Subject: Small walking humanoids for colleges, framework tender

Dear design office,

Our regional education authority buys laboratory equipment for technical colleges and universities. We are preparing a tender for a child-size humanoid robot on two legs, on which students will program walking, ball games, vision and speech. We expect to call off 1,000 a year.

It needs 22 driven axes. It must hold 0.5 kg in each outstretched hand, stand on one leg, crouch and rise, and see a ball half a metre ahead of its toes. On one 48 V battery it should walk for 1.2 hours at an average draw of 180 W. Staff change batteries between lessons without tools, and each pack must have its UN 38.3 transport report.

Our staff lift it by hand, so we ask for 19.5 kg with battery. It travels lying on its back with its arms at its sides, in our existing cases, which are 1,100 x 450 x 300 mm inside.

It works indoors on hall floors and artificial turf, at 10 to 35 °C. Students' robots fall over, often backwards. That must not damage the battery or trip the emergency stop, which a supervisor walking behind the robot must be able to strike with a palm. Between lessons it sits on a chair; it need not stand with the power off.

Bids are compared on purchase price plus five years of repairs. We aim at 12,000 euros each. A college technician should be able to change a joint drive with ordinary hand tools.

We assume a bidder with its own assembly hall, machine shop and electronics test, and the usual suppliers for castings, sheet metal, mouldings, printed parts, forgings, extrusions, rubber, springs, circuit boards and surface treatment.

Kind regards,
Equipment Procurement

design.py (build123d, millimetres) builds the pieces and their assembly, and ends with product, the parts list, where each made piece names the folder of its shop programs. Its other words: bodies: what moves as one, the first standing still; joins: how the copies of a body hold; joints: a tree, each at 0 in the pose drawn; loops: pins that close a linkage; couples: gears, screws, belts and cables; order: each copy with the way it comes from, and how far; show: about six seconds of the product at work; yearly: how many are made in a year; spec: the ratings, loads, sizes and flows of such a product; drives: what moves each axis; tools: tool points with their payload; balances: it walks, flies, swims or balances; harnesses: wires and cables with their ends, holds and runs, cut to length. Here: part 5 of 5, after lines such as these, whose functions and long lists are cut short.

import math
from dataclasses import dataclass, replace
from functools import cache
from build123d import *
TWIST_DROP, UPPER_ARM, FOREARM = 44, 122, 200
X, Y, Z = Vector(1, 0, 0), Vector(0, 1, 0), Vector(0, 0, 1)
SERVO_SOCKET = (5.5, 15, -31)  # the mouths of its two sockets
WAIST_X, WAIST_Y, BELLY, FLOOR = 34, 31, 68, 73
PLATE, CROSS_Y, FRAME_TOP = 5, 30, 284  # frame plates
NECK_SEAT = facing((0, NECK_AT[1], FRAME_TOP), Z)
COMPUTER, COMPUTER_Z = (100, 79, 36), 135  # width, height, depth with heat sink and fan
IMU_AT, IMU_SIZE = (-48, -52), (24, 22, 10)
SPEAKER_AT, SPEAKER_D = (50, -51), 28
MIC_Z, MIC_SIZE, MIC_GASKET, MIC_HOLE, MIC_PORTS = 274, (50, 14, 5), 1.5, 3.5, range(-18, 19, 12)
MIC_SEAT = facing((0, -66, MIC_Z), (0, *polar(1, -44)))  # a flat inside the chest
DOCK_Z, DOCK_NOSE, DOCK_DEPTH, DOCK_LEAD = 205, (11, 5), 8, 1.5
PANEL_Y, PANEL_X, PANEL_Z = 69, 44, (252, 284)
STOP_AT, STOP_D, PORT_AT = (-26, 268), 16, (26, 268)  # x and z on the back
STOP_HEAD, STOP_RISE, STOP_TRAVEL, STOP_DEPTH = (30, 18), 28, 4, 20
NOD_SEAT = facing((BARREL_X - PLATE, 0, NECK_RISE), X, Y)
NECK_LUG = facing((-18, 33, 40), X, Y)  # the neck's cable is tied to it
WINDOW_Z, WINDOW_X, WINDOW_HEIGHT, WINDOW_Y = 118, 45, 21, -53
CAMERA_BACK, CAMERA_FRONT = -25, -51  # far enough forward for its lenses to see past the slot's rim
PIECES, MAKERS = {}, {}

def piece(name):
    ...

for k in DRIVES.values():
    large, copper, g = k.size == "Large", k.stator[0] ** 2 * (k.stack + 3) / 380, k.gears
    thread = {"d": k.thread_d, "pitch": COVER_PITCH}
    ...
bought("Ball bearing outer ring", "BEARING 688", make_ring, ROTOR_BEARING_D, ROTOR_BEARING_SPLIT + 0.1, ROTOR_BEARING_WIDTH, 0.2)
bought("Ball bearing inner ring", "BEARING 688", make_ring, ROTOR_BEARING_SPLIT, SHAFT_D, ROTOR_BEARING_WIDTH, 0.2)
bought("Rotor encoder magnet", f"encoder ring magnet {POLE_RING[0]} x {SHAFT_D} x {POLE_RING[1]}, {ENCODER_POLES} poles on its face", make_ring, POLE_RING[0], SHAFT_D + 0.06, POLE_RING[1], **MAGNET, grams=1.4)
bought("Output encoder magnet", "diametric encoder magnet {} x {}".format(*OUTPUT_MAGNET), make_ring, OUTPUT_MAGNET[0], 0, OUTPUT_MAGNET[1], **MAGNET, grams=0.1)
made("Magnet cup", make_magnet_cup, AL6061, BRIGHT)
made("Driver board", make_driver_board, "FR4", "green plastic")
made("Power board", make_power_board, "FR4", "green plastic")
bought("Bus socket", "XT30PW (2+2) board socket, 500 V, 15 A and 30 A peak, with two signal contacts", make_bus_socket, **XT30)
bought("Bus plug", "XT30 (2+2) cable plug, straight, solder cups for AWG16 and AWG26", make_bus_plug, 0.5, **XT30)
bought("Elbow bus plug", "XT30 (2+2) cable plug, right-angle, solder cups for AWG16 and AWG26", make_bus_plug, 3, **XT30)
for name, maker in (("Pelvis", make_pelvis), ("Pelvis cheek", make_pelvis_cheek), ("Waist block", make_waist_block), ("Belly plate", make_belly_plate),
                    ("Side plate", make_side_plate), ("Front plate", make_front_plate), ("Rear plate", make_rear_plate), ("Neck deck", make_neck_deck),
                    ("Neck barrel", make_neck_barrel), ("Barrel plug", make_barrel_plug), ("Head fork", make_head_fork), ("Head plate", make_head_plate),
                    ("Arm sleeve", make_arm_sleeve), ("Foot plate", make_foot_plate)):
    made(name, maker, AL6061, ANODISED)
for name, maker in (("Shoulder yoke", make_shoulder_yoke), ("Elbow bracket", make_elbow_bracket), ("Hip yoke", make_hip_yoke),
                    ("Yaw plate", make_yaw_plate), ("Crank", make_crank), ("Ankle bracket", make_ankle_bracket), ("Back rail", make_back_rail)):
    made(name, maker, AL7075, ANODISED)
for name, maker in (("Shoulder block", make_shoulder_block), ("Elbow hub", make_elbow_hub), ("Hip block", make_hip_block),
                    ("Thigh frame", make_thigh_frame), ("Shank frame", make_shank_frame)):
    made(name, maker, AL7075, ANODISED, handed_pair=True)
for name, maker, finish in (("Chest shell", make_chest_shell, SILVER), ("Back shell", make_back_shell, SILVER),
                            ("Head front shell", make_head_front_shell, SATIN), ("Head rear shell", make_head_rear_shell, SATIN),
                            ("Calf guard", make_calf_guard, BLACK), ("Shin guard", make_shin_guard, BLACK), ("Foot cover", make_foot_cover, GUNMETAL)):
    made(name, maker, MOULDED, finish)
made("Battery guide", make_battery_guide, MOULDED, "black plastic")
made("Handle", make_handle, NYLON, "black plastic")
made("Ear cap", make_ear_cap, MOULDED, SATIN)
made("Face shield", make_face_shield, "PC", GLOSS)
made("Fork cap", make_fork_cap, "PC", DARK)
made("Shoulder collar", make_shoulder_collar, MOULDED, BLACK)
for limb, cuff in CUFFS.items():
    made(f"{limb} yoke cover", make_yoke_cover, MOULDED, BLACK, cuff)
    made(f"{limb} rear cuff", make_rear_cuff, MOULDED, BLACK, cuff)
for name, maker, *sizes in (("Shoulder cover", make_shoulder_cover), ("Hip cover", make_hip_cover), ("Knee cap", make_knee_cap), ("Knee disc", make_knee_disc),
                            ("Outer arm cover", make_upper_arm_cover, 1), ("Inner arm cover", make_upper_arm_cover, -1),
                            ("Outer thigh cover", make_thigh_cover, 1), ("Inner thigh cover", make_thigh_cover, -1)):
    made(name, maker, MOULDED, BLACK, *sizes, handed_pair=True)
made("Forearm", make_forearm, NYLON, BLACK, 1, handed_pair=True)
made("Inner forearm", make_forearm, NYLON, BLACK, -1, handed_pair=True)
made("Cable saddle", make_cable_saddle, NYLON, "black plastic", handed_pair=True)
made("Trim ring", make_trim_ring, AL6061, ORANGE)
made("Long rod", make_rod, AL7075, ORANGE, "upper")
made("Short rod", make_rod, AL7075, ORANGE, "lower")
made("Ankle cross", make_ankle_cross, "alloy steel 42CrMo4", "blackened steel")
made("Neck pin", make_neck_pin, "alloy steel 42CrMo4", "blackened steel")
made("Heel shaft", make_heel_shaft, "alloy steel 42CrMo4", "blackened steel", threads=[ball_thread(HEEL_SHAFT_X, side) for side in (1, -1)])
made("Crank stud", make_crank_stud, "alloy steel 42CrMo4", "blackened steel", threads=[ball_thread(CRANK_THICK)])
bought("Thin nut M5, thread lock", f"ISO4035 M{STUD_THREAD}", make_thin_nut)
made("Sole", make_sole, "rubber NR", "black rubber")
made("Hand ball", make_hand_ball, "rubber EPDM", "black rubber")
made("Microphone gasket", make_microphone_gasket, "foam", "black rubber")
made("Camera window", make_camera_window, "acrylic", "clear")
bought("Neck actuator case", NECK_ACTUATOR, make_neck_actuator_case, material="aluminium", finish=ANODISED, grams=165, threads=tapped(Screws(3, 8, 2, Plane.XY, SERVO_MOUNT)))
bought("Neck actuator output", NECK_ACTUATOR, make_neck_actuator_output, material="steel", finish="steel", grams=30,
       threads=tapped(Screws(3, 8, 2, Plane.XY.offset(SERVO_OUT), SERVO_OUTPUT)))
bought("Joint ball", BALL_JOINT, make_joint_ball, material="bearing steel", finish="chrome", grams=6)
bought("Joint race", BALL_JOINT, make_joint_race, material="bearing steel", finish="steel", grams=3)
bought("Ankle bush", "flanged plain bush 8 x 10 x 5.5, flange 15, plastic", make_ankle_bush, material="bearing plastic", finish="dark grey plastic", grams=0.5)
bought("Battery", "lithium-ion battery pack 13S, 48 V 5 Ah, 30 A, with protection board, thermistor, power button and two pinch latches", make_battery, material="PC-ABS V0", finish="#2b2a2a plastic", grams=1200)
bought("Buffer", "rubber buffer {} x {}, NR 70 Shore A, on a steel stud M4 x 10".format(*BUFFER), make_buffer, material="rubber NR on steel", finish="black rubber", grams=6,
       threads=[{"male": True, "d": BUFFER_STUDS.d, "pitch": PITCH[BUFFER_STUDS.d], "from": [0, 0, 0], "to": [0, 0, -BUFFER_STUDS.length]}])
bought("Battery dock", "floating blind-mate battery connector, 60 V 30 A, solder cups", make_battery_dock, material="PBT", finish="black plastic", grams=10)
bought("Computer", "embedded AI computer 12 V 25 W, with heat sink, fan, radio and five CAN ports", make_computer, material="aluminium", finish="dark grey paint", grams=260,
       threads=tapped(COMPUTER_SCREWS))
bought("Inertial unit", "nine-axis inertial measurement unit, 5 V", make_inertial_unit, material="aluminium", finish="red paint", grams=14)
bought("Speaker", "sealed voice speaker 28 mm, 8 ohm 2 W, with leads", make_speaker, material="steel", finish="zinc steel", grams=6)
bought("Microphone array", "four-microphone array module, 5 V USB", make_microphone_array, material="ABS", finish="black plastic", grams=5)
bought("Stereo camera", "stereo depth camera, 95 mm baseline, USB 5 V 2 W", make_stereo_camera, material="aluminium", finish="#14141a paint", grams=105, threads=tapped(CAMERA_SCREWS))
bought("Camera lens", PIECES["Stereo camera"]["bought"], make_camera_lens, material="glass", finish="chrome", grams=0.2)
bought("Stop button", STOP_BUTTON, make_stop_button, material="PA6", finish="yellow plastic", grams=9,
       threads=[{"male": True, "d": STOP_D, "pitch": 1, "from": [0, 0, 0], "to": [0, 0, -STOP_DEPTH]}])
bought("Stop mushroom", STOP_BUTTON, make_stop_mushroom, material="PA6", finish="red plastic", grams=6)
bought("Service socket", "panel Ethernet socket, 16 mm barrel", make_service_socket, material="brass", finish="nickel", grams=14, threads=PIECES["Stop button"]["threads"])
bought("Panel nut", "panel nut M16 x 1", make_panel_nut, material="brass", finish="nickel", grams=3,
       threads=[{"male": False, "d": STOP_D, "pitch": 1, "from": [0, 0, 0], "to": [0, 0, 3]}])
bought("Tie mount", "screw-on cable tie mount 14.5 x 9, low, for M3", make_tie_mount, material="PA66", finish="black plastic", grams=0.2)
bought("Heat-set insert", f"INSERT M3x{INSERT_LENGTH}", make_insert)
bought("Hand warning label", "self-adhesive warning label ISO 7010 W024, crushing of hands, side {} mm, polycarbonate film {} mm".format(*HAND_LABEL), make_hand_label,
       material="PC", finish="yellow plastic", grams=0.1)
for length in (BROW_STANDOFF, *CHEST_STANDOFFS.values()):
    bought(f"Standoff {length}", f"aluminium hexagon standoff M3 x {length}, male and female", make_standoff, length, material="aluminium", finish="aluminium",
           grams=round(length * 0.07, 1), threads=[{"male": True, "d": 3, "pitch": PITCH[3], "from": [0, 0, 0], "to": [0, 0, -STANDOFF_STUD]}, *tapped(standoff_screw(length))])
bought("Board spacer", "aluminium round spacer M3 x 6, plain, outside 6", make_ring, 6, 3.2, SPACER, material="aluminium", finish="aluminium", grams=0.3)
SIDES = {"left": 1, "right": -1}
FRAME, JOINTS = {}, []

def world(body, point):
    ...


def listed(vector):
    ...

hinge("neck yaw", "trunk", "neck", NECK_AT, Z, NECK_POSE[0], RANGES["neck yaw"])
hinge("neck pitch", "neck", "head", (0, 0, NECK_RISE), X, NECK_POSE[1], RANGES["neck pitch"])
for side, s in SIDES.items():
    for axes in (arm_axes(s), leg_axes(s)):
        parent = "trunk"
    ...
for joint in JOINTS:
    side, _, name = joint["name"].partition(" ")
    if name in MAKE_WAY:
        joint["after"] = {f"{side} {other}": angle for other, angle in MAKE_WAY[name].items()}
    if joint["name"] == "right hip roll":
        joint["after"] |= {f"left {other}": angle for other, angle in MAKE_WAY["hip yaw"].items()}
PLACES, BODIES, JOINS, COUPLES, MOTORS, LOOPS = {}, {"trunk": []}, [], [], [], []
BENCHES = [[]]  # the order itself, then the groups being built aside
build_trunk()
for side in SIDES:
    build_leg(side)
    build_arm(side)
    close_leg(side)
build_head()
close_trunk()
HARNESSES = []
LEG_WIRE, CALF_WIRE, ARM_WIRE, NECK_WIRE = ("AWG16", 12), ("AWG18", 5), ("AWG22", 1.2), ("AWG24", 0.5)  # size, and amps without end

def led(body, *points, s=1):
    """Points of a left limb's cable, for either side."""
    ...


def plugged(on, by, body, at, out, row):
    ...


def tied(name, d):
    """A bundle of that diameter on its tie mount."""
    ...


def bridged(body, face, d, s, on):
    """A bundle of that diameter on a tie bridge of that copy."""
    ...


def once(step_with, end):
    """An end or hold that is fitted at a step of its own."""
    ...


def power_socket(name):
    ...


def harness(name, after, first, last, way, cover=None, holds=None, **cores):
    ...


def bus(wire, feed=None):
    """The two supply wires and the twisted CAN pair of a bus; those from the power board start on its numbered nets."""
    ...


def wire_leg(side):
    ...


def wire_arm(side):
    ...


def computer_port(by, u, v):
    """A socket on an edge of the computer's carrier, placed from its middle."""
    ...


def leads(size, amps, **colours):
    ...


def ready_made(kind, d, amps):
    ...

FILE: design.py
def wire_trunk():
    side, top, powered = COMPUTER[0] / 2, COMPUTER[1] / 2, "@Power board-1 with sockets"

    def servo(n, body, seat, which):
        at = seat.from_local_coords((which * SERVO_SOCKET[0], *SERVO_SOCKET[1:]))
        return {**plugged(f"Neck actuator case-{n}", "JST PH 4", body, at, seat.y_dir, seat.x_dir), "keyed": "either socket will do"}

    def way(length, *points):
        return [length, *led("trunk", *points)]
    harness("battery lead", powered, power_socket("battery"), {**plugged("Battery dock-1", "solder", "trunk", (0, CROSS_Y - 6, DOCK_Z), -Y, X), "pitch": 8},
            way(90, (-3, -32, 230), (0, 0, 210)), wires=leads("AWG12 silicone", 28, GND="black", PACK="red"))
    harness("computer supply", powered, power_socket("computer"), computer_port("Micro-Fit 2", -29, -top),
            way(52, (-29, -32, 77)), "twisted", wires=leads("AWG20 silicone", 2.1, **{"+12V": "orange", "GND": "black"}))
    harness("bus data", powered, power_socket("data"), computer_port("JST GH 15", 27, -top), way(52, (29, -32, 81)), "twisted",
            wires=leads("AWG28", 0.05, **{f"CAN{n}{line}": colour for n in range(1, 6) for line, colour in (("H", "yellow"), ("L", "green"))},
                        SDA="blue", GND="black", SCL="violet", RUN1="white", RUN2="grey"))
    harness("inertial lead", "Speaker-1", plugged("Inertial unit-1", "JST GH 4", "trunk", (IMU_AT[0], IMU_AT[1], FLOOR + IMU_SIZE[2]), Z, X),
            computer_port("JST GH 4", -side, -10), way(95, (-60, -50, 102), (-76, -38, 118), (-70, -19, 125)), "twisted",
            wires=leads("AWG28", 0.1, V5="red", GND="black", TX="white", RX="blue"))
    harness("speaker lead", "Speaker-1", plugged("Speaker-1", "lead", "trunk", (*SPEAKER_AT, FLOOR + 5), Z, X), computer_port("JST GH 2", side, -10),
            way(100, (60, -50, 102), (76, -38, 118), (70, -19, 125)), "twisted", wires=leads("AWG28", 0.5, SPK_P="red", SPK_N="black"))
    harness("microphone lead", "@neck deck", plugged("Microphone array-1", "JST GH 5", "trunk", MIC_SEAT.from_local_coords((0, 0, MIC_GASKET + MIC_SIZE[2])), MIC_SEAT.z_dir, X),
            computer_port("JST GH 5", 9, top), way(150, (-10, -52, 248), (-8, -70, 228), (10, -56, 218), (9, -30, 220)), cables=ready_made("USB cable", 2.6, 0.2))
    harness("neck feed", "@neck deck", power_socket("neck"), servo(1, "trunk", NECK_SEAT, 1),
            way(115, (18, -28, 224), (10, 10, 232), (6, 27, 243)), "twisted", **bus(NECK_WIRE, 5))
    harness("neck loop", "@head frame", servo(1, "trunk", NECK_SEAT, -1), servo(2, "neck", NOD_SEAT, -1),
            [*way(42, (-6, 35, 257)), "nape", 93, *led("trunk", (-7, 43, 300), (-12, 56, 320), (-16, 45, 334)), "lug", 16], "braid",
            {"nape": tied("right nape", 3.6), "lug": bridged("neck", NECK_LUG, 3.6, 1, "Neck barrel-1")}, **bus(NECK_WIRE))
    harness("camera lead", "Computer-1", computer_port("USB-C", -12, top), once("@head frame", plugged("Stereo camera-1", "USB-C", "head", (0, CAMERA_BACK, WINDOW_Z), Y, X)),
            [*way(118, (-13, -5, 222), (-10, 20, 240), (0, 33, 258)), "nape", 205, *led("trunk", (6, 43, 298), (4, 56, 330)), *led("head", (0, 34, 36), (24, 12, 54)),
             "head", 96, *led("head", (32, 2, 104), (16, 24, 116))], None,
            {"nape": tied("left nape", 3), "head": once("@head frame", tied("head", 3))}, cables=ready_made("high-flex USB cable", 3, 0.4))
    harness("stop lead", "@head frame", power_socket("stop"), plugged("Stop button-1", "JST PH 4", "trunk", (STOP_AT[0], PANEL_Y - STOP_DEPTH, STOP_AT[1]), -Y, X),
            [*way(95, (-21, -30, 216), (-27, 0, 203), (-30, 20, 200)), "plate", *way(88, (-34, 27, 236), (-34, 38, 252), (-26, 36, 268))], "twisted",
            {"plate": tied("stop", 2.3)}, wires=leads("AWG26", 0.01, RUN1="white", EN1="brown", RUN2="grey", EN2="blue"))
    harness("service lead", "@head frame", computer_port("JST GH 8", 22, top), plugged("Service socket-1", "JST GH 8", "trunk", (PORT_AT[0], PANEL_Y - STOP_DEPTH, PORT_AT[1]), -Y, X),
            way(150, (21, -5, 205), (18, 22, 245)), cables=ready_made("slim Cat6 cable", 2.8, 0.05))


for side in SIDES:
    wire_leg(side)
    wire_arm(side)
wire_trunk()


def moves(side=None, **angles):
    return {f"{side + ' ' if side else ''}{name.replace('_', ' ')}": angle for name, angle in angles.items()}


REST = {motor["joint"]: 0 for motor in MOTORS}
SHOW = [
    {"move": {**REST, **moves(neck_yaw=-30, neck_pitch=12), **moves("left", shoulder_roll=25),
              **moves("right", shoulder_pitch=-110, shoulder_roll=35, arm_twist=30, elbow=-45)}, "seconds": 1.2},
    {"move": {**moves(neck_yaw=30, neck_pitch=25), **moves("right", arm_twist=-35, elbow=10),
              **moves("left", shoulder_roll=45, hip_pitch=-22, hip_roll=16, hip_yaw=15, knee=-52, ankle_pitch=-45, ankle_roll=8)}, "seconds": 1.2},
    {"move": {**REST, **moves(neck_yaw=-20, neck_pitch=25), **moves("left", shoulder_pitch=-70, shoulder_roll=30, arm_twist=30, elbow=-30),
              **moves("right", shoulder_roll=40, hip_pitch=-22, hip_roll=12, hip_yaw=20, knee=-50, ankle_pitch=-45, ankle_roll=14)}, "seconds": 1.2},
    {"move": {**REST, **moves(neck_pitch=-10), **moves("left", shoulder_pitch=-140, shoulder_roll=28, elbow=40),
              **moves("right", shoulder_pitch=-144, shoulder_roll=18, elbow=20)}, "seconds": 1.3},
    {"move": REST, "seconds": 1.3},
]


def copies(name):
    return [place * piece(name) for place in PLACES[name]]


if __name__ == "__main__":
    assembly = Compound(children=[
        *copies("Pelvis"),  # Pelvis
        *copies("Pelvis cheek"),  # Pelvis cheek
        *copies("Hip drive housing"),  # Hip drive housing
        *copies("Large output bearing outer ring"),  # Large output bearing outer ring
        *copies("Large output bearing inner ring"),  # Large output bearing inner ring
        *copies("Large output flange"),  # Large output flange
        *copies("Dowel 4x8"),  # Dowel 4x8
        *copies("Hip planet carriers"),  # Hip planet carriers
        *copies("Cap screw M5x10, thread lock"),  # Cap screw M5x10, thread lock
        *copies("Dowel 4x5"),  # Dowel 4x5
        *copies("Large ring gear"),  # Large ring gear
        *copies("Large first carrier"),  # Large first carrier
        *copies("Large gear seal"),  # Large gear seal
        *copies("Large gear cover"),  # Large gear cover
        *copies("Hip end shield"),  # Hip end shield
        *copies("Ball bearing inner ring"),  # Ball bearing inner ring
        *copies("Ball bearing outer ring"),  # Ball bearing outer ring
        *copies("Hip stator"),  # Hip stator
        *copies("Hip rotor shaft"),  # Hip rotor shaft
        *copies("Hip rotor"),  # Hip rotor
        *copies("Large sun gear"),  # Large sun gear
        *copies("Rotor encoder magnet"),  # Rotor encoder magnet
        *copies("Magnet cup"),  # Magnet cup
        *copies("Output encoder magnet"),  # Output encoder magnet
        *copies("Driver board"),  # Driver board
        *copies("Bus socket"),  # Bus socket
        *copies("Cap screw M2x5, thread lock"),  # Cap screw M2x5, thread lock
        *copies("Large drive cap"),  # Large drive cap
        *copies("Cap screw M3x12, thread lock"),  # Cap screw M3x12, thread lock
        *copies("Cap screw M4x12, thread lock"),  # Cap screw M4x12, thread lock
        *copies("Tie mount"),  # Tie mount
        *copies("Button screw M3x6, thread lock"),  # Button screw M3x6, thread lock
        *copies("Bus plug"),  # Bus plug
        *copies("Waist block"),  # Waist block
        *copies("Belly plate"),  # Belly plate
        *copies("Rear plate"),  # Rear plate
        *copies("Battery dock"),  # Battery dock
        *copies("Cap screw M3x8, thread lock"),  # Cap screw M3x8, thread lock
        *copies("Front plate"),  # Front plate
        *copies("Cap screw M5x30, thread lock"),  # Cap screw M5x30, thread lock
        *copies("Computer"),  # Computer
        *copies("Inertial unit"),  # Inertial unit
        *copies("Board spacer"),  # Board spacer
        *copies("Power board"),  # Power board
        *copies("Speaker"),  # Speaker
        *copies("Battery guide"),  # Battery guide
        *copies("Cap screw M3x8, nylon patch"),  # Cap screw M3x8, nylon patch
        *copies("Back rail"),  # Back rail
        *copies("Cap screw M4x16, thread lock"),  # Cap screw M4x16, thread lock
        *copies("Side plate"),  # Side plate
        *copies("Arm drive housing"),  # Arm drive housing
        *copies("Small output bearing outer ring"),  # Small output bearing outer ring
        *copies("Small output bearing inner ring"),  # Small output bearing inner ring
        *copies("Small output flange"),  # Small output flange
        *copies("Dowel 3x8"),  # Dowel 3x8
        *copies("Arm planet carriers"),  # Arm planet carriers
        *copies("Cap screw M4x10, thread lock"),  # Cap screw M4x10, thread lock
        *copies("Arm ring gear"),  # Arm ring gear
        *copies("Arm first carrier"),  # Arm first carrier
        *copies("Small gear seal"),  # Small gear seal
        *copies("Small gear cover"),  # Small gear cover
        *copies("Arm end shield"),  # Arm end shield
        *copies("Arm stator"),  # Arm stator
        *copies("Arm rotor shaft"),  # Arm rotor shaft
        *copies("Arm rotor"),  # Arm rotor
        *copies("Arm sun gear"),  # Arm sun gear
        *copies("Small drive cap"),  # Small drive cap
        *copies("Cap screw M2x12, thread lock"),  # Cap screw M2x12, thread lock
        *copies("Button screw M3x12, thread lock"),  # Button screw M3x12, thread lock
        *copies("Neck deck"),  # Neck deck
        *copies("Neck actuator case"),  # Neck actuator case
        *copies("Neck actuator output"),  # Neck actuator output
        *copies("Hip block left"),  # Hip block left
        *copies("Cap screw M5x12, thread lock"),  # Cap screw M5x12, thread lock
        *copies("Roll drive housing"),  # Roll drive housing
        *copies("Middle output flange"),  # Middle output flange
        *copies("Roll planet carriers"),  # Roll planet carriers
        *copies("Roll ring gear"),  # Roll ring gear
        *copies("Roll first carrier"),  # Roll first carrier
        *copies("Roll end shield"),  # Roll end shield
        *copies("Roll stator"),  # Roll stator
        *copies("Roll rotor shaft"),  # Roll rotor shaft
        *copies("Roll rotor"),  # Roll rotor
        *copies("Roll sun gear"),  # Roll sun gear
        *copies("Hip cover left"),  # Hip cover left
        *copies("Cap screw M2x5, nylon patch"),  # Cap screw M2x5, nylon patch
        *copies("Yaw plate"),  # Yaw plate
        *copies("Yaw drive housing"),  # Yaw drive housing
        *copies("Yaw planet carriers"),  # Yaw planet carriers
        *copies("Leg ring gear"),  # Leg ring gear
        *copies("Leg first carrier"),  # Leg first carrier
        *copies("Leg end shield"),  # Leg end shield
        *copies("Leg stator"),  # Leg stator
        *copies("Leg rotor shaft"),  # Leg rotor shaft
        *copies("Leg rotor"),  # Leg rotor
        *copies("Leg sun gear"),  # Leg sun gear
        *copies("Thigh frame left"),  # Thigh frame left
        *copies("Knee drive housing"),  # Knee drive housing
        *copies("Knee planet carriers"),  # Knee planet carriers
        *copies("Knee end shield"),  # Knee end shield
        *copies("Knee stator"),  # Knee stator
        *copies("Knee rotor shaft"),  # Knee rotor shaft
        *copies("Knee rotor"),  # Knee rotor
        *copies("Button screw M3x4, thread lock"),  # Button screw M3x4, thread lock
        *copies("Elbow bus plug"),  # Elbow bus plug
        *copies("Outer thigh cover left"),  # Outer thigh cover left
        *copies("Button screw M3x6, nylon patch"),  # Button screw M3x6, nylon patch
        *copies("Hip yoke"),  # Hip yoke
        *copies("Hip yoke cover"),  # Hip yoke cover
        *copies("Heat-set insert"),  # Heat-set insert
        *copies("Trim ring"),  # Trim ring
        *copies("Hip rear cuff"),  # Hip rear cuff
        *copies("Cap screw M3x6, nylon patch"),  # Cap screw M3x6, nylon patch
        *copies("Shank frame left"),  # Shank frame left
        *copies("Ankle bush"),  # Ankle bush
        *copies("Foot plate"),  # Foot plate
        *copies("Ankle bracket"),  # Ankle bracket
        *copies("Ankle cross"),  # Ankle cross
        *copies("Dowel 8x40"),  # Dowel 8x40
        *copies("Foot cover"),  # Foot cover
        *copies("Heel shaft"),  # Heel shaft

        *copies("Sole"),  # Sole
        *copies("Dowel 8x12"),  # Dowel 8x12
        *copies("Leg drive housing"),  # Leg drive housing
        *copies("Leg planet carriers"),  # Leg planet carriers
        *copies("Crank"),  # Crank
        *copies("Crank stud"),  # Crank stud
        *copies("Cap screw M4x8, thread lock"),  # Cap screw M4x8, thread lock
        *copies("Long rod"),  # Long rod
        *copies("Joint race"),  # Joint race
        *copies("Joint ball"),  # Joint ball
        *copies("Thin nut M5, thread lock"),  # Thin nut M5, thread lock
        *copies("Short rod"),  # Short rod
        *copies("Shin guard"),  # Shin guard
        *copies("Button screw M3x8, nylon patch"),  # Button screw M3x8, nylon patch
        *copies("Knee cap left"),  # Knee cap left
        *copies("Shoulder block left"),  # Shoulder block left
        *copies("Shoulder collar"),  # Shoulder collar
        *copies("Shoulder cover left"),  # Shoulder cover left
        *copies("Arm sleeve"),  # Arm sleeve
        *copies("Elbow bracket"),  # Elbow bracket
        *copies("Button screw M3x8, thread lock"),  # Button screw M3x8, thread lock
        *copies("Outer arm cover left"),  # Outer arm cover left
        *copies("Inner arm cover left"),  # Inner arm cover left
        *copies("Elbow hub left"),  # Elbow hub left
        *copies("Forearm left"),  # Forearm left
        *copies("Inner forearm left"),  # Inner forearm left
        *copies("Cap screw M3x16, nylon patch"),  # Cap screw M3x16, nylon patch
        *copies("Hand ball"),  # Hand ball
        *copies("Shoulder yoke"),  # Shoulder yoke
        *copies("Shoulder yoke cover"),  # Shoulder yoke cover
        *copies("Shoulder rear cuff"),  # Shoulder rear cuff
        *copies("Inner thigh cover left"),  # Inner thigh cover left
        *copies("Cable saddle left"),  # Cable saddle left
        *copies("Calf guard"),  # Calf guard
        *copies("Hand warning label"),  # Hand warning label
        *copies("Knee disc left"),  # Knee disc left
        *copies("Hip block right"),  # Hip block right
        *copies("Hip cover right"),  # Hip cover right
        *copies("Thigh frame right"),  # Thigh frame right
        *copies("Outer thigh cover right"),  # Outer thigh cover right
        *copies("Shank frame right"),  # Shank frame right
        *copies("Knee cap right"),  # Knee cap right
        *copies("Shoulder block right"),  # Shoulder block right
        *copies("Shoulder cover right"),  # Shoulder cover right
        *copies("Outer arm cover right"),  # Outer arm cover right
        *copies("Inner arm cover right"),  # Inner arm cover right
        *copies("Elbow hub right"),  # Elbow hub right
        *copies("Forearm right"),  # Forearm right
        *copies("Inner forearm right"),  # Inner forearm right
        *copies("Inner thigh cover right"),  # Inner thigh cover right
        *copies("Cable saddle right"),  # Cable saddle right
        *copies("Knee disc right"),  # Knee disc right
        *copies("Neck barrel"),  # Neck barrel
        *copies("Barrel plug"),  # Barrel plug
        *copies("Head fork"),  # Head fork
        *copies("Head plate"),  # Head plate
        *copies("Camera lens"),  # Camera lens
        *copies("Stereo camera"),  # Stereo camera
        *copies("Neck pin"),  # Neck pin
        *copies("Head front shell"),  # Head front shell
        *copies("Standoff 15"),  # Standoff 15
        *copies("Face shield"),  # Face shield
        *copies("Camera window"),  # Camera window
        *copies("Fork cap"),  # Fork cap
        *copies("Ear cap"),  # Ear cap
        *copies("Standoff 40"),  # Standoff 40
        *copies("Head rear shell"),  # Head rear shell
        *copies("Chest shell"),  # Chest shell
        *copies("Standoff 25"),  # Standoff 25
        *copies("Microphone gasket"),  # Microphone gasket
        *copies("Microphone array"),  # Microphone array
        *copies("Back shell"),  # Back shell
        *copies("Stop button"),  # Stop button
        *copies("Stop mushroom"),  # Stop mushroom
        *copies("Service socket"),  # Service socket
        *copies("Panel nut"),  # Panel nut
        *copies("Buffer"),  # Buffer
        *copies("Handle"),  # Handle
        *copies("Cap screw M4x10, nylon patch"),  # Cap screw M4x10, nylon patch
        *copies("Battery"),  # Battery
    ])

product = {
    "name": "Child-size biped humanoid robot",
    "yearly": 1000,
    "pieces": PIECES,
    "bodies": BODIES,
    "joins": JOINS,
    "joints": JOINTS,
    "loops": LOOPS,
    "couples": COUPLES,
    "drives": MOTORS,
    "tools": [{"on": f"Hand ball-{n}", "at": listed(world(f"{side} forearm", (0, 0, -FOREARM))), "payload_kg": 0.5} for n, side in enumerate(SIDES, 1)],
    "balances": True,
    "harnesses": HARNESSES,
    "order": BENCHES[0],
    "show": SHOW,
    "spec": {"grams": 19500, "volts": 48, "watts": 180, "run_hours": 1.2},  # as drawn it weighs about a tenth more
}
